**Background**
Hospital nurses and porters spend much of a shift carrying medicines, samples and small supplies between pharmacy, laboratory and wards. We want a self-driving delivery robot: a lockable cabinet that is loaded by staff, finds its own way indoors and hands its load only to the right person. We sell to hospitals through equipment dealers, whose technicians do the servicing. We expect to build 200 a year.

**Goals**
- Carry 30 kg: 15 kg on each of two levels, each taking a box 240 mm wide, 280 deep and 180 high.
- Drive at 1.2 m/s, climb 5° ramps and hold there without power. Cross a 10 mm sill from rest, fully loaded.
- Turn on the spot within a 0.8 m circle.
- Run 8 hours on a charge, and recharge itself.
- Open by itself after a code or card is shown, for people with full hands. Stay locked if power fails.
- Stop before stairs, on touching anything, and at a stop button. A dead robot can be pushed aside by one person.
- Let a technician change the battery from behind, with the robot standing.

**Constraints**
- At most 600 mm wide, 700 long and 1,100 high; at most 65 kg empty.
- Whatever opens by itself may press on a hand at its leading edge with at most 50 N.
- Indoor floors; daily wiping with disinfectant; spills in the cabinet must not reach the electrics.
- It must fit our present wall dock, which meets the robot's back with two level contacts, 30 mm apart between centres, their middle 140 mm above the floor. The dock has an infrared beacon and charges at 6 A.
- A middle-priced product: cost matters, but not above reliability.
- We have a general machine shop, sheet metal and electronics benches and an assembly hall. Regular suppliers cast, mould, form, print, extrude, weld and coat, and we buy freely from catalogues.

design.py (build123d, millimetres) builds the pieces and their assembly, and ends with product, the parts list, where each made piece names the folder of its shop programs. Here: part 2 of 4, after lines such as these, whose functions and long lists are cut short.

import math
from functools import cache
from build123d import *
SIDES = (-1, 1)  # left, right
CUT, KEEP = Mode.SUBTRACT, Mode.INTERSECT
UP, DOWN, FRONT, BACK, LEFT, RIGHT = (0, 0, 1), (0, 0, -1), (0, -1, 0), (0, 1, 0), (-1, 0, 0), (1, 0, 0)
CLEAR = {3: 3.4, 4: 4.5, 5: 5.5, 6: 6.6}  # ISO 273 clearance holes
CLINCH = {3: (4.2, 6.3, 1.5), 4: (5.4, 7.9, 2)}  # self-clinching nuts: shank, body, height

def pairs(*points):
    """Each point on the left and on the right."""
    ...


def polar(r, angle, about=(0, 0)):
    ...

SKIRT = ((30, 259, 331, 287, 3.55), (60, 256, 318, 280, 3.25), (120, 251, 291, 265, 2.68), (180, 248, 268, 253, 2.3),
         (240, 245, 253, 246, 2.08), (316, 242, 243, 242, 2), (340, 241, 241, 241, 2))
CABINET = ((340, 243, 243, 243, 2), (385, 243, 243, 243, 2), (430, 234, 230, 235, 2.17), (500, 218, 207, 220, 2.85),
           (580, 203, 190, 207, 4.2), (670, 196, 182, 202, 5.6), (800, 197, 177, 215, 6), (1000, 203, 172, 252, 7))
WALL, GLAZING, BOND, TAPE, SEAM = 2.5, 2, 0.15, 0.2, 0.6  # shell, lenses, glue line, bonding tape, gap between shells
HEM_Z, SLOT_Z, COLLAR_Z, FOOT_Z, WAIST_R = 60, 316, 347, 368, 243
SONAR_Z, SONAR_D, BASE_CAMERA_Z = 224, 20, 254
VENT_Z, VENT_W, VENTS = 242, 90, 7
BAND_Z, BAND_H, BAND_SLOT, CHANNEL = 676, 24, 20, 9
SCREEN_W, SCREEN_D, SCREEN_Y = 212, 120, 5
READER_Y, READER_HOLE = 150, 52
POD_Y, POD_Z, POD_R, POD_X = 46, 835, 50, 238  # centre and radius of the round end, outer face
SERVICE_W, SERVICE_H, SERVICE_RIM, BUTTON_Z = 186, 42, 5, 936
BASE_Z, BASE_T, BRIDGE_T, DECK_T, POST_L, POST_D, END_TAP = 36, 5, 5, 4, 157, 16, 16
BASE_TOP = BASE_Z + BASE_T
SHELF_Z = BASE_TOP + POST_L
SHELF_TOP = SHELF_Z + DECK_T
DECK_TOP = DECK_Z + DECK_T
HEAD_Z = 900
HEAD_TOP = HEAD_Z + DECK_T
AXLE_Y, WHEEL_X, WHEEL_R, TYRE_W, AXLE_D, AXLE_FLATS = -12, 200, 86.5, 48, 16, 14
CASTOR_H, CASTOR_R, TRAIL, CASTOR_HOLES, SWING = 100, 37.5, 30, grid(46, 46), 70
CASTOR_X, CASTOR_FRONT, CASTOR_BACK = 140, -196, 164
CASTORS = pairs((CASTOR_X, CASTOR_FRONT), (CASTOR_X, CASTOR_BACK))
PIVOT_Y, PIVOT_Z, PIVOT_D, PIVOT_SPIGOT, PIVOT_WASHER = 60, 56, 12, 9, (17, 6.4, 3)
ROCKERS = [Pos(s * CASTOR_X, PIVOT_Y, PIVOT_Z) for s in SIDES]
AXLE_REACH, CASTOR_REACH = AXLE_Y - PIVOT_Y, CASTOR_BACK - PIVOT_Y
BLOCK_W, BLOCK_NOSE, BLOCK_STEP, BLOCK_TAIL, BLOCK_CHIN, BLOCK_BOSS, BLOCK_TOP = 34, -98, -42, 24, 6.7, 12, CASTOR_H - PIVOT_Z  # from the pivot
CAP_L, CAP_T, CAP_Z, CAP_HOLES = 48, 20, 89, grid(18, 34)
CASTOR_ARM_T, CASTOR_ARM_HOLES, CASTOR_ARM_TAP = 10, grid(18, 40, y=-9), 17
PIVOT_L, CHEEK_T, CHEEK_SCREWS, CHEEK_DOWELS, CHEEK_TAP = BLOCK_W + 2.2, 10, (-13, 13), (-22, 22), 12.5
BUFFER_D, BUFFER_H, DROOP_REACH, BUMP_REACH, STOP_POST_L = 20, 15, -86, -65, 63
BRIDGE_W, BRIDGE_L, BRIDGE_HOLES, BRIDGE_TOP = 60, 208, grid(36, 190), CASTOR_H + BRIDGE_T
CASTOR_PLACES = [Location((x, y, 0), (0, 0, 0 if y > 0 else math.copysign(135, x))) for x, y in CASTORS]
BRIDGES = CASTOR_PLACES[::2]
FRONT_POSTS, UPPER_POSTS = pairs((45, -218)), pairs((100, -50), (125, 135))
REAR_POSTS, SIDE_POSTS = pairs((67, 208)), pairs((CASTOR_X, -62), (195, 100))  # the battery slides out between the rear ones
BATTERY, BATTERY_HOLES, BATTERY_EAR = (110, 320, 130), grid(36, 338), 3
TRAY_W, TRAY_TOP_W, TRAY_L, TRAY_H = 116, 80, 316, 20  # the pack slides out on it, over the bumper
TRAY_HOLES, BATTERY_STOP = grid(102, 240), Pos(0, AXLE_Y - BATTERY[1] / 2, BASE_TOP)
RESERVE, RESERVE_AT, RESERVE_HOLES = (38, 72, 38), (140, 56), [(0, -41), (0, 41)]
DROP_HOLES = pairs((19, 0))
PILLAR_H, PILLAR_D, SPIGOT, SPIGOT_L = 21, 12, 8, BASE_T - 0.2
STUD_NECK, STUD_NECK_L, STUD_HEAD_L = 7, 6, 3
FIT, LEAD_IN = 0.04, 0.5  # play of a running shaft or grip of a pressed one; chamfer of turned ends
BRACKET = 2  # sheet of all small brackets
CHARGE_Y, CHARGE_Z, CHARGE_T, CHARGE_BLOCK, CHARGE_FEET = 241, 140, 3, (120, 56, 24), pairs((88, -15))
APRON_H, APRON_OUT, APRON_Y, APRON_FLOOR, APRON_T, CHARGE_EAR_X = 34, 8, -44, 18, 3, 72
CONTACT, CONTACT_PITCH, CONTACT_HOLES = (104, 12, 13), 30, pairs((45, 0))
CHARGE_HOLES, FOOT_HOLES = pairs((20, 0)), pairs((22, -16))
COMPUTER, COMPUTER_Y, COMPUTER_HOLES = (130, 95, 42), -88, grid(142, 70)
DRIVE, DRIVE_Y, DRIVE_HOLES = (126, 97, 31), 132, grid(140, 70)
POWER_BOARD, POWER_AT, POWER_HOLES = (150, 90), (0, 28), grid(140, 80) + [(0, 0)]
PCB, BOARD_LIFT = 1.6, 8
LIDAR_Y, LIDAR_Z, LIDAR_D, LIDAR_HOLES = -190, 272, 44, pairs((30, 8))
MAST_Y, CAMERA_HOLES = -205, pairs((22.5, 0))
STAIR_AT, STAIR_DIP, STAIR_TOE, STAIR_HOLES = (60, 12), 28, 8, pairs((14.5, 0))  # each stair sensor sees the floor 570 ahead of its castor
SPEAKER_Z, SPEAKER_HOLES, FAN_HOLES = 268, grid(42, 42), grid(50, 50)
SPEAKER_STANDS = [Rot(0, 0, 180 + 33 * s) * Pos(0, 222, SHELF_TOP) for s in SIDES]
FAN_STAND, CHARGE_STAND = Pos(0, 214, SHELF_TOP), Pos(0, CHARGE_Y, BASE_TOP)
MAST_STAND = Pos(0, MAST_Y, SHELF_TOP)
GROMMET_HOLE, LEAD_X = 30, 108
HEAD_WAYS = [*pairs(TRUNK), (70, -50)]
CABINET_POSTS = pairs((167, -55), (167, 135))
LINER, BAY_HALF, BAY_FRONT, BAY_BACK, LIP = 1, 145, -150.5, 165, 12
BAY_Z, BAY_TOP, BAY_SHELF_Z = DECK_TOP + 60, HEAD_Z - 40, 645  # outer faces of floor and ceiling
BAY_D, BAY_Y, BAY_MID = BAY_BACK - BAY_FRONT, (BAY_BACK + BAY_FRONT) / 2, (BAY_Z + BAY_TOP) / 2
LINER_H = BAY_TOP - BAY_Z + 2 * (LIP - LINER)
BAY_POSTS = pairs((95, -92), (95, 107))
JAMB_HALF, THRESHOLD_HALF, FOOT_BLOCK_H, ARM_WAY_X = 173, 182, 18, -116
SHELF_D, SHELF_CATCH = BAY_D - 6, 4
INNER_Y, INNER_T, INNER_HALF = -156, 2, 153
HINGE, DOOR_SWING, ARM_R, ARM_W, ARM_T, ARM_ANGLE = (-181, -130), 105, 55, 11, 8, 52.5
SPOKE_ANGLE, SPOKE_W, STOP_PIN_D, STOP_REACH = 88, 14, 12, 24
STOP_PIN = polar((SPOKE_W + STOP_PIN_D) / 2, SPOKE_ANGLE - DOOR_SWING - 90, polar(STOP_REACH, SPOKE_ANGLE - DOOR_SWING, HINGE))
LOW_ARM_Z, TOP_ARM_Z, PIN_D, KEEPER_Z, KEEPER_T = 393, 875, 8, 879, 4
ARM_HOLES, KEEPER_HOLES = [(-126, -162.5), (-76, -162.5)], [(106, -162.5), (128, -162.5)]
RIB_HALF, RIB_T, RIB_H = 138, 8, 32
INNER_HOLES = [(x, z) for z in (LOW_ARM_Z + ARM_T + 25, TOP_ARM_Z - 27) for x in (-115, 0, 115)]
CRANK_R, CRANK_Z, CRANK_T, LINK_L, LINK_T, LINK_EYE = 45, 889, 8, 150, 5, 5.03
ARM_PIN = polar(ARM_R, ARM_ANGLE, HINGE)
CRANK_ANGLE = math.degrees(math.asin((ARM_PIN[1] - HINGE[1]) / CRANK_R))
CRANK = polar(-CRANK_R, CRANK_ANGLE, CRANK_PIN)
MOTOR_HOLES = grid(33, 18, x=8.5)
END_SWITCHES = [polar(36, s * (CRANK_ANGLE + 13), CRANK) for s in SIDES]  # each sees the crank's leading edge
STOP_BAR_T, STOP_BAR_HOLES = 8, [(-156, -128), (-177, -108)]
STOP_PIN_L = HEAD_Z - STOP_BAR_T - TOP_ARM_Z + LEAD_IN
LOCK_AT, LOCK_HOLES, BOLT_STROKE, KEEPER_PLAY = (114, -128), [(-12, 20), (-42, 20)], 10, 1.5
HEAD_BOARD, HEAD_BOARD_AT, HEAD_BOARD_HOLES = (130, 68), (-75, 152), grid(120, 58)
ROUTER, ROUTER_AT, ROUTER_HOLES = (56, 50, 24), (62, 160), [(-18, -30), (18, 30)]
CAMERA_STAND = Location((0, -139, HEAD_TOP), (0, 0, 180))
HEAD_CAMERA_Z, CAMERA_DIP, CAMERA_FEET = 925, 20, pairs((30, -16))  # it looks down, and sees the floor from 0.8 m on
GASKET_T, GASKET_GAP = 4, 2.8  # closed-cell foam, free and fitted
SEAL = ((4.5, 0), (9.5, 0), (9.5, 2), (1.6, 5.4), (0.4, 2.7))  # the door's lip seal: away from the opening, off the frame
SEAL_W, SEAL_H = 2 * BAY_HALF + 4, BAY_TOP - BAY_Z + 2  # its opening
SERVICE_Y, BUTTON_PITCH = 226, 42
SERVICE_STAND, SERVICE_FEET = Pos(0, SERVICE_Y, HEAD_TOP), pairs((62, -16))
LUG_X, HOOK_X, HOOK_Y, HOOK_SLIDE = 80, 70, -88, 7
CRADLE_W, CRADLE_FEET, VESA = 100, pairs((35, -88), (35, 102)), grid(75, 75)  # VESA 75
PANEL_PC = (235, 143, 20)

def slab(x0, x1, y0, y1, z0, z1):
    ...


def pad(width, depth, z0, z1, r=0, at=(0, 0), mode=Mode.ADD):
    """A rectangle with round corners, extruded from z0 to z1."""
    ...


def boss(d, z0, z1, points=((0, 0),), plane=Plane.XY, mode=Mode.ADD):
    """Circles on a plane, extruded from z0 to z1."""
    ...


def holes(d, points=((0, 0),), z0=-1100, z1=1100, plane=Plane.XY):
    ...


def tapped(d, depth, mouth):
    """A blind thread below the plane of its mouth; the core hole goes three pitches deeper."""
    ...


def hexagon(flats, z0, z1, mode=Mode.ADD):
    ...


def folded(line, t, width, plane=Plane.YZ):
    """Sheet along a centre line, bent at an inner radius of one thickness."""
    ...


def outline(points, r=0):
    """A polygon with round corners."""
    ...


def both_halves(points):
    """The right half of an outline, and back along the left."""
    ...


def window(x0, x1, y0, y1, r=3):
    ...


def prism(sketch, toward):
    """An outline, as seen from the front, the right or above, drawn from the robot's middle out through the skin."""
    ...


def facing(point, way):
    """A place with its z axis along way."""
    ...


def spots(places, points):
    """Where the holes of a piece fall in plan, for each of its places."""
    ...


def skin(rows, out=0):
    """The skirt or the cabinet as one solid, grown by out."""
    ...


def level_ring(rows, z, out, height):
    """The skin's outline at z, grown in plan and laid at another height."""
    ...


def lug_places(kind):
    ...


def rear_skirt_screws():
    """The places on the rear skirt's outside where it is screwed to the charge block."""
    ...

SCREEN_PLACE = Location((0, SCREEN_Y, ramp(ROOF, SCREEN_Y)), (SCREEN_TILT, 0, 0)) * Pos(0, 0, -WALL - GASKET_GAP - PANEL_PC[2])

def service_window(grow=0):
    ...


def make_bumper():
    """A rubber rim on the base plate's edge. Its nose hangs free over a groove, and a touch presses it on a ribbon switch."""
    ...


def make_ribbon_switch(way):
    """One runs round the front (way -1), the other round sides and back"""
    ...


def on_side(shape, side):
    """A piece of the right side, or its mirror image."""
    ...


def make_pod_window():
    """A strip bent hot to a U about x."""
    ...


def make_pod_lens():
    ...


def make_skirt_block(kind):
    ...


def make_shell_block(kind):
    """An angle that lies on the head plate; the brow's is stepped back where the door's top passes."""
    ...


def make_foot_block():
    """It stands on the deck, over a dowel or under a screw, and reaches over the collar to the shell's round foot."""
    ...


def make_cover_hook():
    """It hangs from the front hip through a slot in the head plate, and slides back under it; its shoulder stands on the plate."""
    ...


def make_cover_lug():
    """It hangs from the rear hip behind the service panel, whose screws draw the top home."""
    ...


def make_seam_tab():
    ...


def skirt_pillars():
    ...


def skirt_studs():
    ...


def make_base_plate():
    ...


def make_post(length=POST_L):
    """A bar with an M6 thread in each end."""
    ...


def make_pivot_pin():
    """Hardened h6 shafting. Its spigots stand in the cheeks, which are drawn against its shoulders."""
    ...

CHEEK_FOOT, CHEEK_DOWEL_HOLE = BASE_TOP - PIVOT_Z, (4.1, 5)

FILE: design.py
def make_pivot_cheek():
    d, depth = CHEEK_DOWEL_HOLE
    with BuildPart() as part:
        extrude(Plane.YZ * outline(both_halves([(30, CHEEK_FOOT), (30, -3), (10, 12)]), 2), amount=CHEEK_T / 2, both=True)
        holes(PIVOT_SPIGOT, plane=Plane.YZ)  # H7
        for y in CHEEK_SCREWS:
            tapped(5, CHEEK_TAP, Plane((0, y, CHEEK_FOOT), z_dir=DOWN))
        holes(d, [(0, y) for y in CHEEK_DOWELS], CHEEK_FOOT, CHEEK_FOOT + depth)
        with Locations(*[(0, y, CHEEK_FOOT + depth) for y in CHEEK_DOWELS]):
            Cone(d / 2, 0, 0.3 * d, align=(Align.CENTER, Align.CENTER, Align.MIN), mode=CUT)
    return part.part


def make_skirt_stud():
    neck_top = PILLAR_H + STUD_NECK_L
    with BuildPart() as part:
        boss(PILLAR_D, 0, PILLAR_H)
        boss(STUD_NECK, PILLAR_H, neck_top)
        boss(PILLAR_D, neck_top, neck_top + STUD_HEAD_L)
        boss(SPIGOT + FIT, -SPIGOT_L, 0)  # pressed into the base plate
        ends = part.edges().filter_by(GeomType.CIRCLE).sort_by(Axis.Z)
        chamfer([ends[0], ends[-1]], LEAD_IN)
    return part.part


def make_skirt_pillar():
    with BuildPart() as part:
        boss(PILLAR_D, 0, PILLAR_H)
        boss(SPIGOT + FIT, -SPIGOT_L, 0)  # pressed into the base plate
        ends = part.edges().filter_by(GeomType.CIRCLE).sort_by(Axis.Z)
        chamfer([ends[0], ends[-1]], LEAD_IN)
        holes(CLEAR[4])
    return part.part


def make_castor_bridge():
    foot, top, leg = [size + BRIDGE_T / 2 for size in (BASE_TOP, CASTOR_H, SWING)]
    with BuildPart() as part:
        folded(both_halves([(BRIDGE_L / 2, foot), (leg, foot), (leg, top)]), BRIDGE_T, BRIDGE_W)
        fillet(part.edges().filter_by(Axis.Z).filter_by(lambda e: abs(e.center().Y) > BRIDGE_L / 2 - 1), 6)
        holes(CLEAR[6], CASTOR_HOLES)
        holes(CLEAR[5], BRIDGE_HOLES)
    return part.part


AXLE_SEAT, CAP_SEAT, AXLE_SLOT = WHEEL_R - AXLE_FLATS / 2 - PIVOT_Z, CAP_Z - 1 - PIVOT_Z, AXLE_D + 0.1
CAP_GROOVE = WHEEL_R + AXLE_FLATS / 2 - CAP_Z


def block_outline():
    with BuildSketch(mode=Mode.PRIVATE) as shape:
        add(outline([(BLOCK_NOSE, BLOCK_CHIN), (BLOCK_STEP, BLOCK_CHIN), (-BLOCK_BOSS, -BLOCK_BOSS), (BLOCK_BOSS, -BLOCK_BOSS), (BLOCK_TAIL, AXLE_SEAT),
                     (BLOCK_TAIL, BLOCK_TOP), (BLOCK_STEP, BLOCK_TOP), (BLOCK_STEP, CAP_SEAT), (BLOCK_NOSE, CAP_SEAT)]))
        fillet(shape.vertices().filter_by(lambda v: v.X > BLOCK_NOSE + 1 and v.Y < BLOCK_TOP - 1), 6)
    return shape.sketch


def make_axle_block():
    """The front half of a rocker, about its pivot."""
    with BuildPart() as part:
        extrude(Plane.YZ * block_outline(), amount=BLOCK_W / 2, both=True)
        holes(PIVOT_D + 2, plane=Plane.YZ)  # H7 seat of the bushes
        chamfer(part.edges().filter_by(lambda e: e.is_closed), LEAD_IN)
        pad(2 * BLOCK_W, AXLE_SLOT, AXLE_SEAT, BLOCK_TOP, at=(0, AXLE_REACH), mode=CUT)
        holes(6, spots([Pos(0, AXLE_REACH)], CAP_HOLES))
        for x, y in CASTOR_ARM_HOLES:
            tapped(6, CASTOR_ARM_TAP, Plane((x, y, BLOCK_TOP)))
    return part.part


def make_castor_arm():
    """The rear half of a rocker."""
    half = BRIDGE_W / 2 + 2
    with BuildPart() as part:
        extrude(outline(both_halves([(BLOCK_W / 2, BLOCK_STEP), (BLOCK_W / 2, BLOCK_TAIL + 16), (half, CASTOR_REACH - half), (half, CASTOR_REACH + half)]), 5),
                amount=CASTOR_ARM_T)
        holes(CLEAR[6], CASTOR_ARM_HOLES + spots([Pos(0, CASTOR_REACH)], CASTOR_HOLES))
    return part.part


def make_axle_cap():
    """It stands 1 clear of the block, so that its screws squeeze the axle's flats."""
    with BuildPart() as part:
        pad(BLOCK_W, CAP_L, 0, CAP_T, 3)
        pad(2 * BLOCK_W, AXLE_SLOT, 0, CAP_GROOVE, mode=CUT)
        holes(CLEAR[6], CAP_HOLES)
    return part.part


def make_tube(outer, bore, length):
    with BuildPart() as part:
        boss(outer, 0, length)
        holes(bore)
    return part.part


def angle(width, height, feet=FOOT_HOLES, dip=0):
    """An upright with its face on y = 0, or leaning from there by dip, and a foot toward -y."""
    slope, behind = math.tan(math.radians(dip)), BRACKET / 2 / math.cos(math.radians(dip))
    folded([(-24, BRACKET / 2), *[(z * slope - behind, z) for z in (BRACKET / 2, height)]], BRACKET, width)
    holes(CLEAR[4], feet, -1, BRACKET + 1)


def upright(z, dip=0):
    """The face of such an angle, z above its foot."""
    return Plane((0, z * math.tan(math.radians(dip)), z), x_dir=LEFT, z_dir=(0, *polar(1, -dip)))


SPEAKER_FACE, FAN_FACE, CHARGE_FACE = upright(SPEAKER_Z - SHELF_TOP), upright(VENT_Z - SHELF_TOP), upright(CHARGE_Z - BASE_TOP)
CAMERA_FACE, SERVICE_FACE = upright(HEAD_CAMERA_Z - HEAD_TOP, CAMERA_DIP), upright(BUTTON_Z - HEAD_TOP)
MAST_FACE = Plane((0, 0, BASE_CAMERA_Z - SHELF_TOP), x_dir=RIGHT, z_dir=FRONT)


def make_speaker_bracket():
    with BuildPart() as part:
        angle(60, SPEAKER_FACE.origin.Z + 30)
        holes(48, plane=SPEAKER_FACE)
        holes(CLINCH[3][0], SPEAKER_HOLES, plane=SPEAKER_FACE)
    return part.part


def make_fan_bracket():
    with BuildPart() as part:
        angle(68, FAN_FACE.origin.Z + 34)
        holes(56, plane=FAN_FACE)
        holes(CLINCH[4][0], FAN_HOLES, plane=FAN_FACE)
    return part.part


def ear_slots(y):
    """The pack's ears slide into them."""
    for x, _ in BATTERY_HOLES[::2]:
        pad(16, 8, TRAY_H - 1, TRAY_H + BATTERY_EAR + 0.5, at=(x, y), mode=CUT)


def make_charge_bracket():
    """Its short leg shuts the pack in. Its two screws stand clear of the shelf, and free charger and pack together."""
    t, pack, (x, y) = CHARGE_T, AXLE_Y + BATTERY[1] / 2 - CHARGE_Y, CHARGE_FEET[1]
    with BuildPart() as part:
        folded([(pack + t / 2, TRAY_H + 14), (pack + t / 2, t / 2), (-t / 2, t / 2), (-t / 2, CHARGE_FACE.origin.Z + 20)], t, 66)
        pad(2 * x + 16, 16, 0, t, 7, (0, y))
        holes(CLEAR[5], CHARGE_FEET)
        ear_slots(pack)
        holes(CLEAR[4], CHARGE_HOLES, -t, 0, CHARGE_FACE)
        holes(16, [(0, APRON_Y)], -t, 0, CHARGE_FACE)  # way for the dock receiver's lead
    return part.part


def make_battery_tray():
    t, leg = BRACKET, (TRAY_TOP_W - BRACKET) / 2
    with BuildPart() as part:
        folded(both_halves([(TRAY_W / 2, t / 2), (leg, t / 2), (leg, TRAY_H - t / 2)]), t, TRAY_L, Plane.XZ)
        holes(CLEAR[4], TRAY_HOLES)
    return part.part


def make_battery_stop():
    with BuildPart() as part:
        angle(66, TRAY_H + 14)
        ear_slots(0)
    return part.part


def make_camera_bracket():
    with BuildPart() as part:
        angle(76, CAMERA_FACE.origin.Z + 7, CAMERA_FEET, CAMERA_DIP)
        holes(CLEAR[3], CAMERA_HOLES, plane=CAMERA_FACE)
    return part.part


def make_service_panel():
    with BuildPart() as part:
        angle(SERVICE_W + 16, SERVICE_FACE.origin.Z + SERVICE_H / 2 + SERVICE_RIM, SERVICE_FEET)
        holes(16.2, [(k * BUTTON_PITCH, 0) for k in (-1, 0, 1)], plane=SERVICE_FACE)  # 16 mm panel buttons
        holes(CLEAR[4], pairs((LUG_X, 0)), plane=SERVICE_FACE)
    return part.part


STAIR_WINGS = [Location((s * STAIR_AT[0], STAIR_AT[1], LIDAR_Z - SHELF_TOP - BRACKET / 2), (0, 0, s * STAIR_TOE)) for s in SIDES]
STAIR_FACE = Rot(90 + STAIR_DIP, 0, 0) * Pos(0, 20, BRACKET / 2)


def make_lidar_bracket():
    """Beside the lidar, two wings lean forward for the stair sensors."""
    t, top, back = BRACKET, LIDAR_Z - SHELF_TOP - BRACKET / 2, 42
    with BuildPart() as part:
        folded([(-24, t / 2), (t / 2, t / 2), (t / 2, top), (back, top)], t, 74)
        pad(2 * STAIR_AT[0], 20, top - t / 2, top + t / 2, at=(0, back - 10))
        for wing in STAIR_WINGS:
            folded([(back, 0), (0, 0), polar(29, 90 + STAIR_DIP)], t, 39, Plane(wing * Plane.YZ.location))
            holes(CLINCH[3][0], STAIR_HOLES, -t, 0, Plane(wing * STAIR_FACE))
            holes(12, z0=-t, z1=0, plane=Plane(wing * STAIR_FACE))  # way for the plug
        split(bisect_by=Plane.XZ.offset(-back))
        holes(CLEAR[4], FOOT_HOLES)
        holes(CLINCH[3][0], spots([Pos(0, LIDAR_Y - MAST_Y)], LIDAR_HOLES))
        holes(CLEAR[3], CAMERA_HOLES, plane=MAST_FACE)
    return part.part


CONTACT_SEAT, CONTACT_TAP, SLEEVE_D = 15, 7.5, 8  # the terminals are clamped through metal sleeves, not through the nylon


def make_charge_block():
    """Under the contacts, an apron holds main switch, dock receiver and cable socket; the rear skirt is screwed to its ears."""
    w, h, t = CHARGE_BLOCK
    home, foot, back = (CHARGE_STAND * CHARGE_FACE.location).inverse(), -h / 2 - APRON_H, APRON_FLOOR - APRON_T
    with BuildPart() as lugs:
        pad(2 * CHARGE_EAR_X + 16, 22, 0, t, 4)
        add(home * skin(SKIRT, -WALL), mode=KEEP)
    with BuildPart() as part:
        extrude(Plane.YZ * outline([(h / 2, 0), (h / 2, t), (-h / 2, t), (foot, t + APRON_OUT), (foot, back), (-h / 2, back), (-h / 2, 0)]), amount=w, both=True)
        pad(w, h + APRON_H, 0, 2 * t, 6, (0, -APRON_H / 2), KEEP)
        pad(w - 8, APRON_H - 8, APRON_FLOOR, 2 * t, 5, (0, APRON_Y), CUT)
        holes(16.4, [(k * BUTTON_PITCH, APRON_Y) for k in (-1, 0, 1)])
        add(lugs.part)
        for place in rear_skirt_screws():
            holes(5, z0=-WALL - 9, z1=0, plane=Plane(home * place))
        for s in SIDES:
            y = s * CONTACT_PITCH / 2
            pad(CONTACT[0] + 0.6, CONTACT[1] + 0.6, CONTACT_SEAT, t, 4.3, (0, y), CUT)
            pad(72, 15, 0, CONTACT_SEAT - 3, 3, (0, y + s), CUT)
            holes(SLEEVE_D + 0.3, spots([Pos(0, y)], CONTACT_HOLES))
        holes(5, CHARGE_HOLES, 0, 9)
    return part.part


def make_charge_contact():
    with BuildPart() as part:
        pad(CONTACT[0], CONTACT[1], 0, CONTACT[2], 4)
        for x, y in CONTACT_HOLES:
            tapped(4, CONTACT_TAP, Plane((x, y, 0), z_dir=DOWN))
    return part.part


# ---- Cabinet frame and bay

def profile_outline():
    """Slot 6 aluminium profile, 20 x 20."""
    side = [(10, -10), (10, -3.1), (8.2, -3.1), (8.2, -5.5), (6.8, -5.5), (4.2, -2.9), (4.2, 2.9), (6.8, 5.5), (8.2, 5.5), (8.2, 3.1), (10, 3.1)]
    return spots([Rot(0, 0, 90 * k) for k in range(4)], side)


def make_cabinet_post():
    length = HEAD_Z - DECK_TOP
    with BuildPart() as part:
        extrude(outline(profile_outline()), amount=length)
        holes(4.2)
        holes(5, z0=0, z1=END_TAP)
        holes(5, z0=length - END_TAP, z1=length)
    return part.part


def head_threads():
    blocks = [p for kind in ("side", "rear", "brow") for p in lug_places(kind)]
    return {4: spots(blocks, [(0, 0)]) + spots([CAMERA_STAND], CAMERA_FEET) + spots([SERVICE_STAND], SERVICE_FEET) + CRADLE_FEET,
            3: spots([Pos(*HEAD_BOARD_AT)], HEAD_BOARD_HOLES) + spots([Pos(*ROUTER_AT)], ROUTER_HOLES) + spots([Pos(*LOCK_AT)], LOCK_HOLES),
            8: END_SWITCHES}


def make_head_plate():
    with BuildPart() as part:
        extrude(Face(level_ring(CABINET, HEAD_Z, -7, 0)), amount=DECK_T, dir=UP)
        holes(CLEAR[5], CABINET_POSTS + [HINGE])
        holes(CLEAR[4], BAY_POSTS + STOP_BAR_HOLES)
        holes(CLEAR[6], [STOP_PIN])
        holes(CLEAR[3], spots([Pos(*CRANK)], MOTOR_HOLES))
        holes(11, [CRANK, ARM_PIN])  # the motor's bush, and the way for the link's screw
        holes(11, [(LOCK_AT[0] + BOLT_STROKE - 2, LOCK_AT[1])])  # with the top off, a screwdriver pushes the bolt back here
        holes(GROMMET_HOLE, HEAD_WAYS)
        for s in SIDES:
            pad(17, 16.4, 0, DECK_T, 0.5, (s * HOOK_X, HOOK_Y - 3.8), CUT)
        for d, points in head_threads().items():
            holes(d, points)
    return part.part


def make_liner_side():
    """The right wall, with its inner face on x = 0; turned over, it is the left one."""
    t = LINER
    with BuildPart() as part:
        folded([(JAMB_HALF - BAY_HALF, BAY_FRONT + t / 2), (t / 2, BAY_FRONT + t / 2), (t / 2, BAY_BACK + LIP)], t, LINER_H, Plane.XY)
    return part.part


def make_liner_back():
    with BuildPart() as part:
        folded(both_halves([(BAY_HALF - LINER / 2, LIP), (BAY_HALF - LINER / 2, LINER / 2)]), LINER, LINER_H, Plane.XY)
    return part.part


def tray(width, depth, catch=0):
    """A sheet on z = 0 with four lips folded down, and open corners; the front and rear lips are deeper by catch."""
    for span, length, plane, lip in ((depth, width, Plane.YZ, LIP + catch), (width, depth, Plane.XZ, LIP)):
        edge = (span - LINER) / 2
        folded(both_halves([(edge, LINER - lip), (edge, LINER / 2)]), LINER, length - 6 * LINER, plane)


def make_liner_tray():
    """The bay's floor; turned over, its ceiling."""
    with BuildPart() as part:
        tray(2 * BAY_HALF, BAY_D)
        holes(CLEAR[4], spots([Pos(0, -BAY_Y)], BAY_POSTS))
    return part.part


def make_threshold():
    """A pan from the bay's floor to the sill: it catches what is dropped or spilt, and is wiped out."""
    t, z, y = LINER, DECK_TOP + FOOT_BLOCK_H + LINER / 2, BAY_FRONT + 1.5 * LINER
    with BuildPart() as part:
        folded([(-WAIST_R, z), (y, z), (y, BAY_Z - 2 * t)], t, 2 * THRESHOLD_HALF)
        boss(2 * (WAIST_R - WALL - 1), z - t, BAY_Z, mode=KEEP)
        add(slab(BAY_HALF - 3 * t, WAIST_R, y - t, y + t, BAY_Z - LIP + t / 2, BAY_Z), mode=CUT)
        add(slab(-WAIST_R, ARM_WAY_X, y - t, y + t, LOW_ARM_Z - 3, BAY_Z), mode=CUT)  # way for the hinge arm
    return part.part


def make_header():
    """It closes the slot over the bay, and hides lock and linkage."""
    low, step, top, corner = BAY_TOP + 2 * LINER, BAY_TOP + LIP - LINER / 2, HEAD_Z - 1, BAY_HALF - 3 * LINER
    with BuildPart() as part:
        with BuildSketch():
            with Locations((0, -BAY_TOP)):
                add(outline([(ARM_WAY_X, low), (corner, low), (corner, step), (JAMB_HALF, step), (JAMB_HALF, top), (ARM_WAY_X, top)], 1))
                add(window(LOCK_AT[0] - 2, LOCK_AT[0] + 26, KEEPER_Z - 3, KEEPER_Z + KEEPER_T + JOURNAL_L + 2, 2), mode=CUT)
        extrude(amount=LINER)
    return part.part


def make_bay_shelf():
    """Its deeper lips drop over the runners' ends: it must be lifted before it slides."""
    with BuildPart() as part:
        tray(2 * BAY_HALF - 5, SHELF_D, SHELF_CATCH)
    return part.part


def make_shelf_runner():
    """A channel; its upper flange keeps a drawn shelf from tipping."""
    t, top = LINER, LIP + SHELF_CATCH + 1.5 * LINER
    with BuildPart() as part:
        folded([(-14, -t / 2), (-t / 2, -t / 2), (-t / 2, top), (-9, top)], t, SHELF_D - 3.5, Plane.XZ)
    return part.part


def make_door_seal(opening):
    """A mitred lip of skinned silicone sponge (ASTM D1056 grade 1). The shut door bends all four back by 1.9, with about 15 N."""
    with BuildPart() as part:
        extrude(outline(SEAL), amount=opening, both=True)
        for s in SIDES:
            split(bisect_by=Plane((0, 0, s * opening / 2), z_dir=(-1, 0, s)), keep=Keep.BOTTOM)
    return part.part


def make_screen_gasket():
    with BuildPart() as part:
        pad(SCREEN_W + 14, SCREEN_D + 14, 0, GASKET_T, 6)
        pad(SCREEN_W + 2, SCREEN_D + 5, 0, GASKET_T, 3, mode=CUT)
    return part.part


def make_service_gasket():
    with BuildPart() as part:
        extrude(Pos(0, -BUTTON_Z) * (service_window(SERVICE_RIM) - service_window()), amount=GASKET_T, dir=UP)
    return part.part


def make_screen_cradle():
    t = BRACKET
    front, back = [(SCREEN_PLACE * Pos(0, s * 72, -t / 2)).position - Vector(0, 0, HEAD_TOP) for s in SIDES]
    with BuildPart() as part:
        folded([(-96, t / 2), (front.Y, t / 2), (front.Y, front.Z), (back.Y, back.Z), (back.Y, t / 2), (110, t / 2)], t, CRADLE_W)
        holes(CLEAR[4], CRADLE_FEET)
        holes(CLEAR[4], VESA, -5, 5, Plane(Pos(0, 0, -HEAD_TOP) * SCREEN_PLACE))
    return part.part


# ---- Door and its drive

def make_door_rib(upper):
    """A flange bonded across the skin, for the hinge arm, and a web for the inner panel."""
    face, way = (TOP_ARM_Z, -1) if upper else (LOW_ARM_Z + ARM_T, 1)
    with BuildPart() as part:
        pad(2 * RIB_HALF, 100, face, face + way * RIB_T, at=(0, INNER_Y - 50))
        add(skin(CABINET, -WALL - BOND), mode=KEEP)
        pad(2 * RIB_HALF, 6, face, face + way * RIB_H, at=(0, INNER_Y - 3))
        if upper:
            (x0, y), (x1, _) = KEEPER_HOLES
            pad(x1 - x0 + 12, 12, face, KEEPER_Z, 3, ((x0 + x1) / 2, y))
            holes(5, KEEPER_HOLES, KEEPER_Z - 7, KEEPER_Z)
        else:
            add(prism(outline(both_halves([(122, -172), (122, -194), (65, -218), (0, -226)]), 5), UP), mode=CUT)
        for x, y in ARM_HOLES:  # the arm is bolted through the flange, into nuts that lie in pockets
            pad(14, 12, face, face + way * (RIB_T + 8), at=(x, INNER_Y - 6))
            pad(7.3, 11, face + way * RIB_T, face + way * (RIB_T + 3.6), at=(x, y + 1.2), mode=CUT)
        holes(CLEAR[4], ARM_HOLES, face, face + way * (RIB_T + 6))
        holes(4, INNER_HOLES[3:] if upper else INNER_HOLES[:3], plane=Plane.XZ)
    return part.part


def make_door_stile(side, upper):
    """A channel bonded between skin and inner panel: with the ribs it closes the door to a box, which doesn't twist."""
    z0, z1 = (BAND_Z + BOND / 2, BAY_MID + LINER_H / 2) if upper else (LOW_ARM_Z + ARM_T + 1, BAND_Z - BOND / 2)
    notch = BAND_SLOT / 2 + 4 + SEAM
    with BuildPart() as part:
        add(slab(RIB_HALF + BOND, INNER_HALF, -300, INNER_Y, z0, z1))
        add(skin(CABINET, -WALL - BOND), mode=KEEP)
        add(slab(0, 160, -300, INNER_Y, BAND_Z - notch, BAND_Z + notch) - skin(CABINET, -CHANNEL - SEAM), mode=CUT)  # it bridges the light channel
        hollow = (BAND_Z + notch + 4, z1 + 1) if upper else (z0 + RIB_T, BAND_Z - notch - 4)
        add(slab(0, INNER_HALF - 4, -300, INNER_Y - 2.5, *hollow) & skin(CABINET, -2 * WALL), mode=CUT)
    return on_side(part.part, side)


def make_door_panel():
    with BuildPart() as part:
        extrude(window(-INNER_HALF, INNER_HALF, -LINER_H / 2, LINER_H / 2, 6), amount=INNER_T)
        holes(CLEAR[3], spots([Pos(0, -BAY_MID)], INNER_HOLES))
    return part.part


def make_hinge_arm():
    """A gooseneck about its pin: it swings the door out round the side shell's edge, until its spoke meets the stop pin."""
    screws, pin = spots([Pos(-HINGE[0], -HINGE[1])], ARM_HOLES), polar(ARM_R, ARM_ANGLE)
    y = screws[0][1]
    knee = (math.sqrt(ARM_R ** 2 - y ** 2), y)
    with BuildPart() as part:
        with BuildSketch():
            SlotArc(Edge.make_three_point_arc(polar(ARM_R, SPOKE_ANGLE), (ARM_R, 0), knee), ARM_W)
            with Locations(((knee[0] + screws[1][0] + 2) / 2, y)):
                SlotCenterToCenter(screws[1][0] + 2 - knee[0], ARM_W)
            with Locations(polar(ARM_R / 2, SPOKE_ANGLE)):
                SlotCenterToCenter(ARM_R, SPOKE_W, rotation=SPOKE_ANGLE)
            Circle(PIN_D / 2 + 4.5)
            with Locations(pin):
                Circle(7.5)
        extrude(amount=ARM_T, dir=UP)
        holes(PIN_D + 2)  # H7 seat of the bush
        holes(4, [pin])
        holes(CLEAR[4], screws)
    return part.part


PIN_BODY, JOURNAL_L, PIN_TAP, END_PLAY = 14, 8.5, 7.5, 1
LOW_PIN_L, TOP_PIN_L = LOW_ARM_Z - 1 - DECK_TOP, HEAD_Z - STOP_BAR_T - TOP_ARM_Z - ARM_T - 1 - END_PLAY
TOP_JOURNAL_L, CLIP_GROOVE, CLIP_GROOVE_W, CLIP_AT = 13.5, 6, 0.9, HEAD_Z - STOP_BAR_T - TOP_ARM_Z  # DIN 6799 6


def make_hinge_pin(upper):
    """The upper one passes through its arm and takes a clip, so that both arms bear a weight on the open door."""
    length, journal = (TOP_PIN_L, TOP_JOURNAL_L) if upper else (LOW_PIN_L, JOURNAL_L)
    with BuildPart() as part:
        boss(PIN_BODY, 0, length)
        boss(PIN_D - FIT, length, length + journal)
        chamfer(part.edges().filter_by(GeomType.CIRCLE).filter_by(lambda e: e.radius > PIN_D or e.center().Z > length + 1), LEAD_IN)
        if upper:
            holes(PIN_BODY, z0=CLIP_AT, z1=CLIP_AT + CLIP_GROOVE_W)
            boss(CLIP_GROOVE, CLIP_AT, CLIP_AT + CLIP_GROOVE_W)
        tapped(5, PIN_TAP, Plane((0, 0, 0), z_dir=DOWN))
    return part.part


CRANK_W, SHAFT_D, HUB_D, HUB_RIM, HUB_RIM_T, SET_SCREW_Z = 18, 6, 16, 18, 1.5, 4.5
JAW_W, JAW_L, JAW_SLIT, JAW_SCREW, DISC_T = 24, 19, 2.5, -14, 0.45


def make_clutch_hub():
    with BuildPart() as part:
        boss(HUB_RIM, 0, HUB_RIM_T)
        boss(HUB_D - FIT / 2, HUB_RIM_T, CRANK_T)
        ends = part.edges().filter_by(GeomType.CIRCLE).sort_by(Axis.Z)
        chamfer([ends[0], ends[-1]], LEAD_IN)
        holes(SHAFT_D)
        holes(4, [(0, SET_SCREW_Z)], 0, HUB_D, Plane.XZ)  # set screw on the shaft's flat
    return part.part


def make_door_crank():
    """Its slit jaws grip the hub through disc springs. Set to 3 N m, they slip before a forced door strips the motor's gears."""
    with BuildPart() as part:
        with BuildSketch() as plan:
            half = [(-JAW_L, JAW_W / 2), (10, JAW_W / 2), (22, CRANK_W / 2), (CRANK_R, CRANK_W / 2)]
            add(outline(half + [(x, -y) for x, y in reversed(half)]))
            fillet(plan.vertices().filter_by(lambda v: 0 < v.X < CRANK_R - 1), 12)
            fillet(plan.vertices().filter_by(lambda v: v.X < 0), 1)
            with Locations((CRANK_R, 0)):
                Circle(CRANK_W / 2)
        extrude(amount=CRANK_T)
        holes(HUB_D)
        holes(HUB_RIM + 0.5, z0=0, z1=HUB_RIM_T)
        holes(4, [(CRANK_R, 0)])
        pad(JAW_L + 2, JAW_SLIT, 0, CRANK_T, at=(-JAW_L / 2, 0), mode=CUT)
        holes(4, [(JAW_SCREW, CRANK_T / 2)], plane=Plane.XZ)
        holes(CLEAR[4], [(JAW_SCREW, CRANK_T / 2), (0, SET_SCREW_Z)], 0, JAW_W, Plane.XZ)
    return part.part


def make_stop_bar():
    """It ties the door's stop pin to the upper hinge pin, so that a knock on the open door doesn't reach link and crank."""
    with BuildPart() as part:
        extrude(outline([(-186, -138), (-167, -157), (-153, -157), (-146, -124), (-172, -99), (-189.5, -102), (-189.5, -126)], 3), amount=STOP_BAR_T)
        holes(CLEAR[5], [HINGE])
        holes(CLEAR[6], [STOP_PIN])
        holes(4, STOP_BAR_HOLES)
    return part.part


def make_stop_pin():
    with BuildPart() as part:
        boss(STOP_PIN_D, 0, STOP_PIN_L)
        chamfer(part.edges().filter_by(GeomType.CIRCLE), LEAD_IN)
        holes(6)
    return part.part


def make_door_link():
    with BuildPart() as part:
        with BuildSketch():
            with Locations((0, LINK_L / 2)):
                SlotCenterToCenter(LINK_L, 13, rotation=90)
        extrude(amount=LINK_T)
        holes(LINK_EYE, [(0, 0), (0, LINK_L)])
    return part.part


def make_latch_keeper():
    """A hook on the door, about the mouth of the lock. Its tip meets the bolt's ramp; the slots set its play."""
    y, hook = KEEPER_HOLES[0][1] - LOCK_AT[1], 4 + KEEPER_PLAY
    with BuildPart() as part:
        extrude(outline([(-15, y - 6.5), (22, y - 6.5), (22, 14), (5, 14), (5, hook), (12, hook), (12, -8), (2, -8), (2, y + 8), (-15, y + 8)], 1.5), amount=KEEPER_T)
        with BuildSketch():
            with Locations(*spots([Pos(-LOCK_AT[0], -LOCK_AT[1])], KEEPER_HOLES)):
                SlotCenterToCenter(2, CLEAR[4], rotation=90)
        extrude(amount=KEEPER_T, mode=CUT)
    return part.part


def make_board(size, points):
    with BuildPart() as part:
        pad(*size, 0, PCB)
        holes(3.2, points)
    return part.part

# ---- Bought units

PLUG_MOUTHS = {"USB-A": (13, 6), "USB-C": (9, 3.5), "RJ45": (12, 11), "XT60": (16, 8.5), "MR30": (12, 6)}


def sockets(table):
    """The mouths of a unit's sockets. A row of the table: plug, middle of the mouth, way out."""
    for plug, point, way in table.values():
        pins = plug.split()[-1]
        size = PLUG_MOUTHS.get(plug) or (2 * int(pins) + 4, 5)
        with BuildSketch(Plane(point, x_dir=pin_row(way), z_dir=way)) as mouth:
            Rectangle(*size)
            Rectangle(size[0] - 3, 1, mode=CUT)  # the row of contacts
        extrude(mouth.sketch, amount=-5, mode=CUT)


def pin_row(way):
    return BACK if way[0] else RIGHT


def ears(points, d, t=2):
    """Fixing ears on z = 0 that reach in under a unit's case."""
    for x, y in points:
        sideways = abs(x) > 18.5
        pad(*((4 * d + 2, 3 * d) if sideways else (3 * d, 4 * d + 2)), 0, t, 2, (x - math.copysign(d, x) * sideways, y - math.copysign(d, y) * (not sideways)))
    holes(CLEAR[d], points, 0, t)


def make_hub_stator():
    """Axle, winding, brake and lead elbow of the right hub motor, about the wheel's centre."""
    inner, outer = CASTOR_X - BLOCK_W / 2 - WHEEL_X, CASTOR_X + BLOCK_W / 2 - WHEEL_X
    with BuildPart() as part:
        boss(AXLE_D, LEAD_X - WHEEL_X - 8, 20, plane=Plane.YZ)
        for s in SIDES:
            pad(BLOCK_W + 0.4, 20, s * AXLE_FLATS / 2, s * 10, at=((inner + outer) / 2, 0), mode=CUT)
        boss(24, outer + 0.2, -26, plane=Plane.YZ)
        boss(118, -15, 15, plane=Plane.YZ)
        boss(12, -16, 0, [(LEAD_X - WHEEL_X, 0)], Plane.XZ)
    return part.part


def make_hub_rotor():
    with BuildPart() as part:
        boss(140, -25, 25, plane=Plane.YZ)
        chamfer(part.edges().filter_by(GeomType.CIRCLE), 1)
        holes(119, z0=-15.2, z1=15.2, plane=Plane.YZ)
        holes(AXLE_D + 0.1, z0=-26, z1=20.2, plane=Plane.YZ)
        holes(7, [polar(62, 60 * k) for k in range(6)], -26, -23, Plane.YZ)  # screws of the side cover
    return part.part


def make_tyre():
    with BuildPart() as part:
        with BuildSketch() as section:
            with Locations((0, (WHEEL_R + 70) / 2)):
                Rectangle(TYRE_W, WHEEL_R - 70)
            fillet(section.vertices().group_by(Axis.Y)[-1], 8)
            with Locations(*pairs((8, WHEEL_R))):
                Rectangle(2.5, 4, mode=CUT)
        revolve(axis=Axis.X)
    return part.part


def make_castor_plate():
    with BuildPart() as part:
        pad(60, 60, -2.5, 0, 6)
        holes(CLEAR[6], CASTOR_HOLES)
        boss(44, -6.9, -2.5)  # upper ball race
        boss(10, -14.2, 0)  # king pin, riveted under the fork
        boss(15, -16.5, -14.2)
    return part.part


def make_castor_fork():
    axle = (TRAIL, CASTOR_R - CASTOR_H)
    with BuildPart() as part:
        folded(both_halves([(17.25, -80), (17.25, -12.75)]), 2.5, 120, Plane.XZ)
        cheek = outline([(-20, -5), (-20, -22), (TRAIL - 6, axle[1] - 11), (TRAIL + 14, axle[1] - 9), (22, -20), (22, -5)], 5)
        extrude(Plane.YZ * cheek, amount=30, both=True, mode=KEEP)
        boss(46, -11.5, -7)  # lower ball race
        holes(10.2, z0=-20, z1=0)
        boss(8, -20, 20, [axle], Plane.YZ)
        for s in SIDES:
            boss(13, s * 18.5, s * 22, [axle], Plane.YZ)
    return part.part


def make_castor_wheel():
    with BuildPart() as part:
        boss(2 * CASTOR_R, -12.5, 12.5, plane=Plane.YZ)
        fillet(part.edges().filter_by(GeomType.CIRCLE), 5)
        for s in SIDES:
            holes(52, z0=s * 6, z1=s * 13, plane=Plane.YZ)
        boss(18, -15.8, 15.8, plane=Plane.YZ)
        holes(8.2, plane=Plane.YZ)
    return part.part


def make_bush(bore, length, flange, play=0):
    with BuildPart() as part:
        boss(bore + 2 + 2 * FIT, 1 - length, 0)  # oversize, for its H7 seat
        chamfer(part.edges().sort_by(Axis.Z)[0], 0.4)
        boss(flange, 0, 1)
        holes(bore + play)
    return part.part


def make_buffer():
    with BuildPart() as part:
        boss(BUFFER_D, 0, BUFFER_H)
        boss(6, -10, 0)
    return part.part


BATTERY_SOCKETS = {name: (plug, (x, BATTERY[1] / 2, z), BACK) for name, plug, x, z in (("out", "XT60", -25, 80), ("gauge", "JST PH 5", -36, 62))}
COMPUTER_SOCKETS = {
    "lidar": ("USB-A", (-52, 5, 42), UP), "camera": ("USB-A", (52, 5, 42), UP), "sonar": ("JST PH 4", (-48, -47.5, 14), FRONT),
    "left speaker": ("JST XH 2", (-65, -18, 28), LEFT), "right speaker": ("JST XH 2", (65, -18, 28), RIGHT),
    "left drop": ("JST PH 3", (-65, -16, 14), LEFT), "right drop": ("JST PH 3", (65, -16, 14), RIGHT),
    "power": ("JST VH 2", (-20, 47.5, 30), BACK), "control": ("JST GH 10", (8, 47.5, 30), BACK), "dock": ("JST PH 3", (-40, 47.5, 30), BACK),
    "left rear drop": ("JST PH 3", (-55, 47.5, 30), BACK), "right rear drop": ("JST PH 3", (55, 47.5, 30), BACK),
    "lan": ("RJ45", (65, 12, 24), RIGHT)}
DRIVE_SOCKETS = {
    "left phases": ("MR30", (-50, -8, 31), UP), "left encoder": ("JST PH 8", (-48, 6, 31), UP),
    "right phases": ("MR30", (50, -8, 31), UP), "right encoder": ("JST PH 8", (48, 6, 31), UP),
    "power": ("XT60", (-15, -36, 31), UP), "control": ("JST GH 7", (20, -38, 31), UP)}
SCREEN_SOCKETS = {
    "power": ("JST VH 2", (-68, 55, 7), BACK), "lan": ("RJ45", (72, 55, 6.5), BACK), "reader": ("JST PH 4", (30, 55, 7), BACK),
    "scanner": ("JST PH 4", (92, -40, 7), RIGHT), "camera": ("USB-C", (-92, -40, 7), LEFT), "microphones": ("JST PH 4", (-92, -20, 7), LEFT)}
ROUTER_SOCKETS = {"power": ("JST XH 2", (-28, -10, 14), LEFT), "screen": ("RJ45", (28, 11, 13), RIGHT), "base": ("RJ45", (28, -11, 13), RIGHT)}
CAMERA_SOCKETS = {"usb": ("USB-C", (45, 0, 9), RIGHT)}
LIDAR_SOCKETS = {"usb": ("USB-C", (0, 25, 14), BACK)}
DROP_SOCKETS = {"io": ("JST PH 3", (0, 0, 14), UP)}
STAIR_SOCKETS = {"io": ("JST GH 3", (0, 0, 0), DOWN)}
RESERVE_SOCKETS = {"out": ("JST XH 2", (-RESERVE[0] / 2, -22, 30), LEFT)}
POD_SOCKETS = {"io": ("JST GH 4", (-32, 0, 0), LEFT)}


def make_battery():
    w, d, h = BATTERY
    with BuildPart() as part:
        pad(w, d, 0, h, 6)
        fillet(part.faces().sort_by(Axis.Z)[-1].edges(), 3)
        ears(BATTERY_HOLES, 5, BATTERY_EAR)
        pad(96, 60, h - 22, h - 12, 8, (0, d / 2))  # handle
        pad(82, 23, h - 22, h - 12, 3, (0, d / 2 + 11.5), CUT)
        sockets(BATTERY_SOCKETS)
    return part.part


def make_case(size, points, screw, table, fins=0):
    """Computer, servo drive, router or reserve battery: a case with ears, sockets and cooling grooves."""
    w, d, h = size
    with BuildPart() as part:
        pad(w, d, 0, h, 3)
        for k in range(fins):
            pad(4, d, h - 5, h, at=(8 * (k - (fins - 1) / 2), 0), mode=CUT)
        ears(points, screw)
        sockets(table)
    return part.part


def make_lidar():
    with BuildPart() as part:
        pad(50, 50, 0, 38, 5)
        boss(LIDAR_D, 38, 72)
        fillet(part.faces().sort_by(Axis.Z)[-1].edges(), 4)
        ears(LIDAR_HOLES, 3)
        sockets(LIDAR_SOCKETS)
    return part.part


def make_depth_camera():
    with BuildPart() as part:
        pad(90, 20, 0, 22, 4)
        holes(7, [(x, 0) for x in (-32, -10, 18, 33)], 21, 22)
        holes(3, CAMERA_HOLES, 0, 6)
        sockets(CAMERA_SOCKETS)
    return part.part


def make_sonar():
    with BuildPart() as part:
        boss(30, 0.25, 2.5)
        fillet(part.faces().sort_by(Axis.Z)[-1].edges(), 1.5)
        holes(16, z0=1.8, z1=3)
        boss(SONAR_D - 0.2, -18, 0.25)
    return part.part


def make_drop_sensor():
    with BuildPart() as part:
        pad(29, 13, 0, 14, 1)
        holes(6, pairs((7, 0)), 0, 1)
        ears(DROP_HOLES, 3)
        sockets(DROP_SOCKETS)
    return part.part


def make_stair_sensor():
    with BuildPart() as part:
        pad(22, 14, 0, 12, 2)
        pad(37, 9, 0, 2, 3)
        holes(7, pairs((5, 0)), 11, 12)  # lenses
        holes(CLEAR[3], STAIR_HOLES)
        sockets(STAIR_SOCKETS)
    return part.part


def make_pod_sensor():
    """A small scanning range finder, which sweeps the upright plane through the pod's window."""
    with BuildPart() as part:
        add(slab(-9, 0, -19, 19, -19, 19))
        boss(35, -32, -9, plane=Plane.YZ)
        sockets(POD_SOCKETS)
    return part.part


def make_speaker():
    with BuildPart() as part:
        pad(52, 52, 0, 2, 5)
        with BuildSketch(Plane.XZ):
            Polygon((0, -32), (20, -32), (20, -18), (15, -18), (23.5, 0), (0, 0), align=None)
        revolve(axis=Axis.Z)
        with BuildSketch(Plane.XZ):  # cone and dust cap
            Polygon((0, -4), (7, -7), (21, 2), (0, 2), align=None)
        revolve(axis=Axis.Z, mode=CUT)
        holes(CLEAR[3], SPEAKER_HOLES)
        add(slab(-8, 8, -22, -14, -15, -13))  # terminal board
    return part.part


def make_fan():
    with BuildPart() as part:
        pad(60, 60, 0, 15, 4)
        holes(57)
        holes(4.3, FAN_HOLES)
        boss(28, 0, 14)
        pad(58, 3, 0, 2)
        pad(3, 58, 0, 2)
        with Locations((0, 0, 8)), PolarLocations(20, 7):
            Box(14, 12, 1, rotation=(40, 0, 0))
    return part.part


def make_panel_computer():
    w, d, h = PANEL_PC
    with BuildPart() as part:
        pad(184, 110, 0, 14, 4)
        pad(w, d, 14, h, 6, (0, 4.5))  # cover glass; the lit area, 197 x 114, lies in the middle of the window
        holes(4, VESA, 0, 8)
        sockets(SCREEN_SOCKETS)
    return part.part


def make_card_reader():
    with BuildPart() as part:
        boss(62, 0, 1.5)
        chamfer(part.faces().sort_by(Axis.Z)[-1].edges(), 1)
        boss(READER_HOLE - 0.4, -14, 0)
    return part.part


def make_bar(width, depth, z0, z1):
    """The microphone bar, or a straight length of LED strip."""
    with BuildPart() as part:
        pad(width, depth, z0, z1, 1)
    return part.part


def make_door_motor():
    """Worm gearbox on z = 0, with the shaft pointing down and the motor toward +x."""
    with BuildPart() as part:
        pad(46, 32, 0, 25, 3, (8.5, 0))
        boss(10, -0.8, 0)
        boss(24.4, 31.5, 62.5, [(0, 12.5)], Plane.YZ)
        for s in SIDES:
            pad(6, 0.5, 11, 14, at=(65.5, 8 * s))
        holes(6.1, z0=-1, z1=22)
        holes(20.2, z0=7.9, z1=16.1)
        holes(3, MOTOR_HOLES, 0, 5)
    return part.part


def make_door_motor_shaft():
    with BuildPart() as part:
        boss(5.98, -14, 21.8)
        chamfer(part.edges().filter_by(GeomType.CIRCLE), 0.4)
        boss(20, 8, 16)  # worm wheel
        add(slab(-3, 3, -4, -2.5, -14, -3), mode=CUT)
    return part.part


BOLT_Z = KEEPER_Z + KEEPER_T / 2 - HEAD_Z


def make_lock():
    """Solenoid lock that hangs under z = 0; its bolt comes out toward +x."""
    with BuildPart() as part:
        pad(54, 26, -26, 0, 1.5, (-27, 0))
        pad(46, 16, -2, 0, 2, (-27, 18))
        holes(CLEAR[3], LOCK_HOLES)
        add(slab(-24 - BOLT_STROKE, 1, -4.1, 4.1, BOLT_Z - 4.1, BOLT_Z + 4.1), mode=CUT)
        add(slab(-24 - BOLT_STROKE, -21, -6.1, 6.1, BOLT_Z - 4.1, BOLT_Z + 4.1), mode=CUT)
    return part.part


def make_lock_bolt():
    with BuildPart() as part:
        add(slab(-24, BOLT_STROKE, -4, 4, BOLT_Z - 4, BOLT_Z + 4))
        chamfer(part.edges().filter_by(Axis.Z).group_by(Axis.X)[-1].sort_by(Axis.Y)[0], 6)
        add(slab(-24, -21, -6, 6, BOLT_Z - 4, BOLT_Z + 4))
    return part.part


def make_pin(d, length):
    """A dowel, or the barrel of an inductive switch."""
    with BuildPart() as part:
        boss(d, 0, length)
        chamfer(part.edges().filter_by(GeomType.CIRCLE), 0.4)
    return part.part


def make_stop_button():
    with BuildPart() as part:
        boss(30, 13, 27)
        fillet(part.faces().sort_by(Axis.Z)[-1].edges(), 6)
        boss(20, 0, 5)
        boss(16, -14, 13)
        pad(11, 11, -28, -14, 2)
    return part.part


def make_push_button():
    with BuildPart() as part:
        boss(18, 0, 2)
        chamfer(part.faces().sort_by(Axis.Z)[-1].edges(), 1)
        boss(12, 2, 2.3)
        boss(16, -14, 0)
        boss(14, -28, -14)
    return part.part


def make_main_switch():
    with BuildPart() as part:
        boss(19, 0, 3)
        chamfer(part.faces().sort_by(Axis.Z)[-1].edges(), 1)
        boss(16, -14, 0)
        boss(14, -26, -14)
        pad(1.5, 7, -8, 3, mode=CUT)  # keyway
    return part.part


def make_dock_receiver():
    with BuildPart() as part:
        boss(19, 0, 8)
        fillet(part.faces().sort_by(Axis.Z)[-1].edges(), 6)
        boss(16, -10, 0)
    return part.part


def make_charge_socket():
    with BuildPart() as part:
        boss(19, 0, 2)
        boss(16, -8, 8)
        holes(13.2, z0=-2, z1=8)
        boss(2, -12, 6, pairs((3.8, 0)))
    return part.part


def make_grommet():
    """A narrow-lipped kind that pushes straight in; the common 30 x 24, with lips of 37, is for thinner panels. Its sizes are assumed"""
    with BuildPart() as part:
        boss(GROMMET_HOLE, 0, DECK_T)
        boss(GROMMET_HOLE + 4, -2, 0)
        boss(GROMMET_HOLE + 4, DECK_T, DECK_T + 2)
        holes(GROMMET_HOLE - 4)
    return part.part


def make_tie_mount():
    """Self-adhesive; the bundle lies along x over its bridge."""
    with BuildPart() as part:
        pad(13, 13, 0, 1.2, 1)
        pad(9, 4, 1.2, 4.5)
        pad(4.5, 4, 1.2, 3.2, mode=CUT)
    return part.part


BUTTON_HEADS = {3: (5.7, 1.65, 2), 4: (7.6, 2.2, 2.5), 5: (9.5, 2.75, 3), 6: (10.5, 3.3, 4)}  # ISO 7380: across, high, key


@cache
def make_button_screw(d, length):
    across, high, key = BUTTON_HEADS[d]
    with BuildPart() as part:
        with BuildSketch(Plane.XZ):
            with BuildLine():
                rim, crown = (across / 2, 0.15 * high), (0.25 * across, high)
                Polyline(crown, (0, high), (0, -length), (0.4 * d, -length), (d / 2, 0.1 * d - length), (d / 2, 0), (across / 2, 0), rim)
                RadiusArc(rim, crown, -0.55 * across)
            make_face()
        revolve(axis=Axis.Z)
        hexagon(key, 0.35 * high, high, CUT)
    return part.part


def make_security_screw():
    with BuildPart() as part:
        add(make_button_screw(4, 8))
        boss(1, 0, BUTTON_HEADS[4][1])
    return part.part


def make_clip():
    """DIN 6799 6; it opens toward +x."""
    with BuildPart() as part:
        boss(12, 0, 0.7)
        holes(CLIP_GROOVE)
        pad(8, 5.3, 0, 1, at=(4, 0), mode=CUT)
    return part.part


@cache
def make_cap_screw(length):
    """ISO 4762 M6"""
    with BuildPart() as part:
        boss(10, 0, 6)
        boss(6, -length, 0)
        ends = part.edges().filter_by(GeomType.CIRCLE).sort_by(Axis.Z)
        chamfer([ends[0], ends[-1]], 0.55)
        hexagon(5, 2.7, 6, CUT)
    return part.part


def make_shoulder_screw():
    with BuildPart() as part:
        boss(9, 0, 4)
        boss(5, -6, 0)
        boss(3, -8, -6)
        boss(4, -14, -8)
        hexagon(2.5, 1.5, 4, CUT)
    return part.part


def make_set_screw():
    with BuildPart() as part:
        boss(4, -5, 0)
        chamfer(part.edges().sort_by(Axis.Z)[0], 0.48)
        hexagon(2, -1.95, 0, CUT)
    return part.part


@cache
def make_nut(d, flats, height):
    """A nut, or a standoff that is tapped through."""
    with BuildPart() as part:
        hexagon(flats, 0, height)
        holes(d)
    return part.part


def make_lock_nut():
    """ISO 7040 M6"""
    with BuildPart() as part:
        hexagon(10, 0, 5.2)
        boss(9.4, 5.2, 7)
        fillet(part.faces().sort_by(Axis.Z)[-1].edges(), 0.7)
        holes(6)
    return part.part


@cache
def make_clinch_nut(d):
    shank, body, height = CLINCH[d]
    with BuildPart() as part:
        boss(body, 0, height)
        boss(shank, -0.9, 0)
        holes(d)
    return part.part


def make_board_standoff():
    with BuildPart() as part:
        hexagon(5.5, 0, BOARD_LIFT)
        boss(3, -DECK_T, 0)
        holes(3, z0=2, z1=BOARD_LIFT)
    return part.part


@cache
def make_insert(d, length):
    with BuildPart() as part:
        boss(d + 1, -length, 0)
        holes(d)
    return part.part


if __name__ == "__main__":
    def standing(points, z):
        return [Pos(x, y, z) for x, y in points]

    def hanging(points, z):
        return [Pos(x, y, z) * OVER for x, y in points]

    OVER, HERE = Rot(180, 0, 0), Location()
    screw, security_screw, insert_m4 = make_button_screw, make_security_screw(), make_insert(4, 6)
    wheels = [Location((s * WHEEL_X, AXLE_Y, WHEEL_R), (0, 90 - 90 * s, 0)) for s in SIDES]
    axles = [Pos(s * CASTOR_X, AXLE_Y) for s in SIDES]
    pivot_ends = [p * Rot(0, 90 * s, 0) for p in ROCKERS for s in SIDES]
    stop_posts, stair_sensors = spots(ROCKERS, [(0, BUMP_REACH)]), [MAST_STAND * wing * STAIR_FACE for wing in STAIR_WINGS]
    speakers = [stand * SPEAKER_FACE.location for stand in SPEAKER_STANDS]
    fan, charger, service = FAN_STAND * FAN_FACE.location, CHARGE_STAND * CHARGE_FACE.location, SERVICE_STAND * SERVICE_FACE.location
    contacts = [charger * Pos(0, s * CONTACT_PITCH / 2) for s in SIDES]
    cameras = [MAST_STAND * MAST_FACE.location, CAMERA_STAND * CAMERA_FACE.location * Rot(0, 0, 180)]
    apron = [charger * Pos(k * BUTTON_PITCH, APRON_Y, APRON_FLOOR) for k in (1, 0, -1)]
    battery, reserve, lidar = Pos(0, AXLE_Y, BASE_TOP + TRAY_H), Pos(*RESERVE_AT, SHELF_TOP), Pos(0, LIDAR_Y, LIDAR_Z)
    computer, drive, router = Pos(0, COMPUTER_Y, SHELF_TOP), Pos(0, DRIVE_Y, SHELF_TOP), Pos(*ROUTER_AT, HEAD_TOP)
    board_feet = [Pos(*POWER_AT, SHELF_TOP) * Pos(*p) for p in POWER_HOLES] + [Pos(*HEAD_BOARD_AT, HEAD_TOP) * Pos(*p) for p in HEAD_BOARD_HOLES]
    crank, lock = Location((*CRANK, 0), (0, 0, CRANK_ANGLE)), Pos(*LOCK_AT, HEAD_Z)
    pod_sensors = [Location((s * (POD_X - WALL), POD_Y, POD_Z), (0, 0, 90 - 90 * s)) for s in SIDES]
    post, pivot_pin, pillar, stud, bridge = make_post(), make_pivot_pin(), make_skirt_pillar(), make_skirt_stud(), make_castor_bridge()
    castor_plate, castor_fork, castor_wheel = make_castor_plate(), make_castor_fork(), make_castor_wheel()
    axle_block, axle_cap, pivot_bush, hinge_bush = make_axle_block(), make_axle_cap(), make_bush(PIVOT_D, 12, 20, FIT), make_bush(PIN_D, 7.5, 15)
    cheek, castor_arm, pivot_washer, buffer = make_pivot_cheek(), make_castor_arm(), make_tube(*PIVOT_WASHER), make_buffer()
    stator, rotor, tyre = make_hub_stator(), make_hub_rotor(), make_tyre()
    speaker_bracket, speaker, camera, drop_sensor = make_speaker_bracket(), make_speaker(), make_depth_camera(), make_drop_sensor()
    contact, standoff, tie_mount, stair_sensor = make_charge_contact(), make_board_standoff(), make_tie_mount(), make_stair_sensor()
    grommet, stop_post, lock_nut = make_grommet(), make_post(STOP_POST_L), make_lock_nut()
    washer, sleeve, disc_spring = make_tube(12, 4.3, 1), make_tube(SLEEVE_D, 4.3, CONTACT_SEAT), make_tube(8, 4.2, DISC_T)
    jaw = crank * facing((JAW_SCREW, -JAW_W / 2, CRANK_Z + CRANK_T / 2), FRONT)
    cabinet_post, liner_side, liner_tray, runner = make_cabinet_post(), make_liner_side(), make_liner_tray(), make_shelf_runner()
    hinge_arm, link_screw, end_switch, dowel = make_hinge_arm(), make_shoulder_screw(), make_pin(8, 30), make_pin(4, 8)
    skirt_block, seam_tab, foot_block = make_skirt_block("skirt side"), make_seam_tab(), make_foot_block()
    side_block, rear_block, brow_block = make_shell_block("side"), make_shell_block("rear"), make_shell_block("brow")
    pod_window, pod_lens, pod_strip, pod_sensor = make_pod_window(), make_pod_lens(), make_bar(75, 8, -5.5, -3.7), make_pod_sensor()
    cover_hook, cover_lug, upright_seal, cross_seal = make_cover_hook(), make_cover_lug(), make_door_seal(SEAL_H), make_door_seal(SEAL_W)
    doorway = Location((0, BAY_FRONT, BAY_MID), (180, 0, 0))

    assembly = Compound(children=[
        Pos(0, 0, BASE_Z) * make_base_plate(),  # Base plate-1
        *[p * pillar for p in standing(skirt_pillars(), BASE_TOP)],  # Skirt pillar
        *[p * stud for p in standing(skirt_studs(), BASE_TOP)],  # Skirt stud
        HERE * make_bumper(),  # Bumper-1
        HERE * make_ribbon_switch(-1),  # Ribbon switch-1
        HERE * make_ribbon_switch(1),  # Rear ribbon switch-1
        *[p * bridge for p in BRIDGES],  # Castor bridge
        *[p * screw(5, 10) for p in standing(spots(BRIDGES, BRIDGE_HOLES), BASE_TOP + BRIDGE_T)],  # Bridge screw
        *[p * Pos(0, 0, CASTOR_H) * castor_plate for p in CASTOR_PLACES],  # Castor plate
        *[p * castor_fork for p in standing(CASTORS, CASTOR_H)],  # Castor fork
        *[p * Pos(0, TRAIL) * castor_wheel for p in standing(CASTORS, CASTOR_R)],  # Castor wheel
        *[p * screw(6, 16) for p in standing(spots(BRIDGES, CASTOR_HOLES), BRIDGE_TOP)],  # Castor screw
        *[p * screw(6, 20) for p in standing(spots(CASTOR_PLACES[1::2], CASTOR_HOLES), CASTOR_H + CASTOR_ARM_T)],  # Rear castor screw
        *[p * lock_nut for p in hanging(spots(CASTOR_PLACES, CASTOR_HOLES), CASTOR_H - 2.5)],  # Castor nut
        *[p * post for p in standing(FRONT_POSTS, BASE_TOP) + standing(UPPER_POSTS, SHELF_TOP) + standing(REAR_POSTS + SIDE_POSTS, BASE_TOP)],  # Chassis post
        *[p * stop_post for p in hanging(stop_posts, SHELF_Z)],  # Stop post
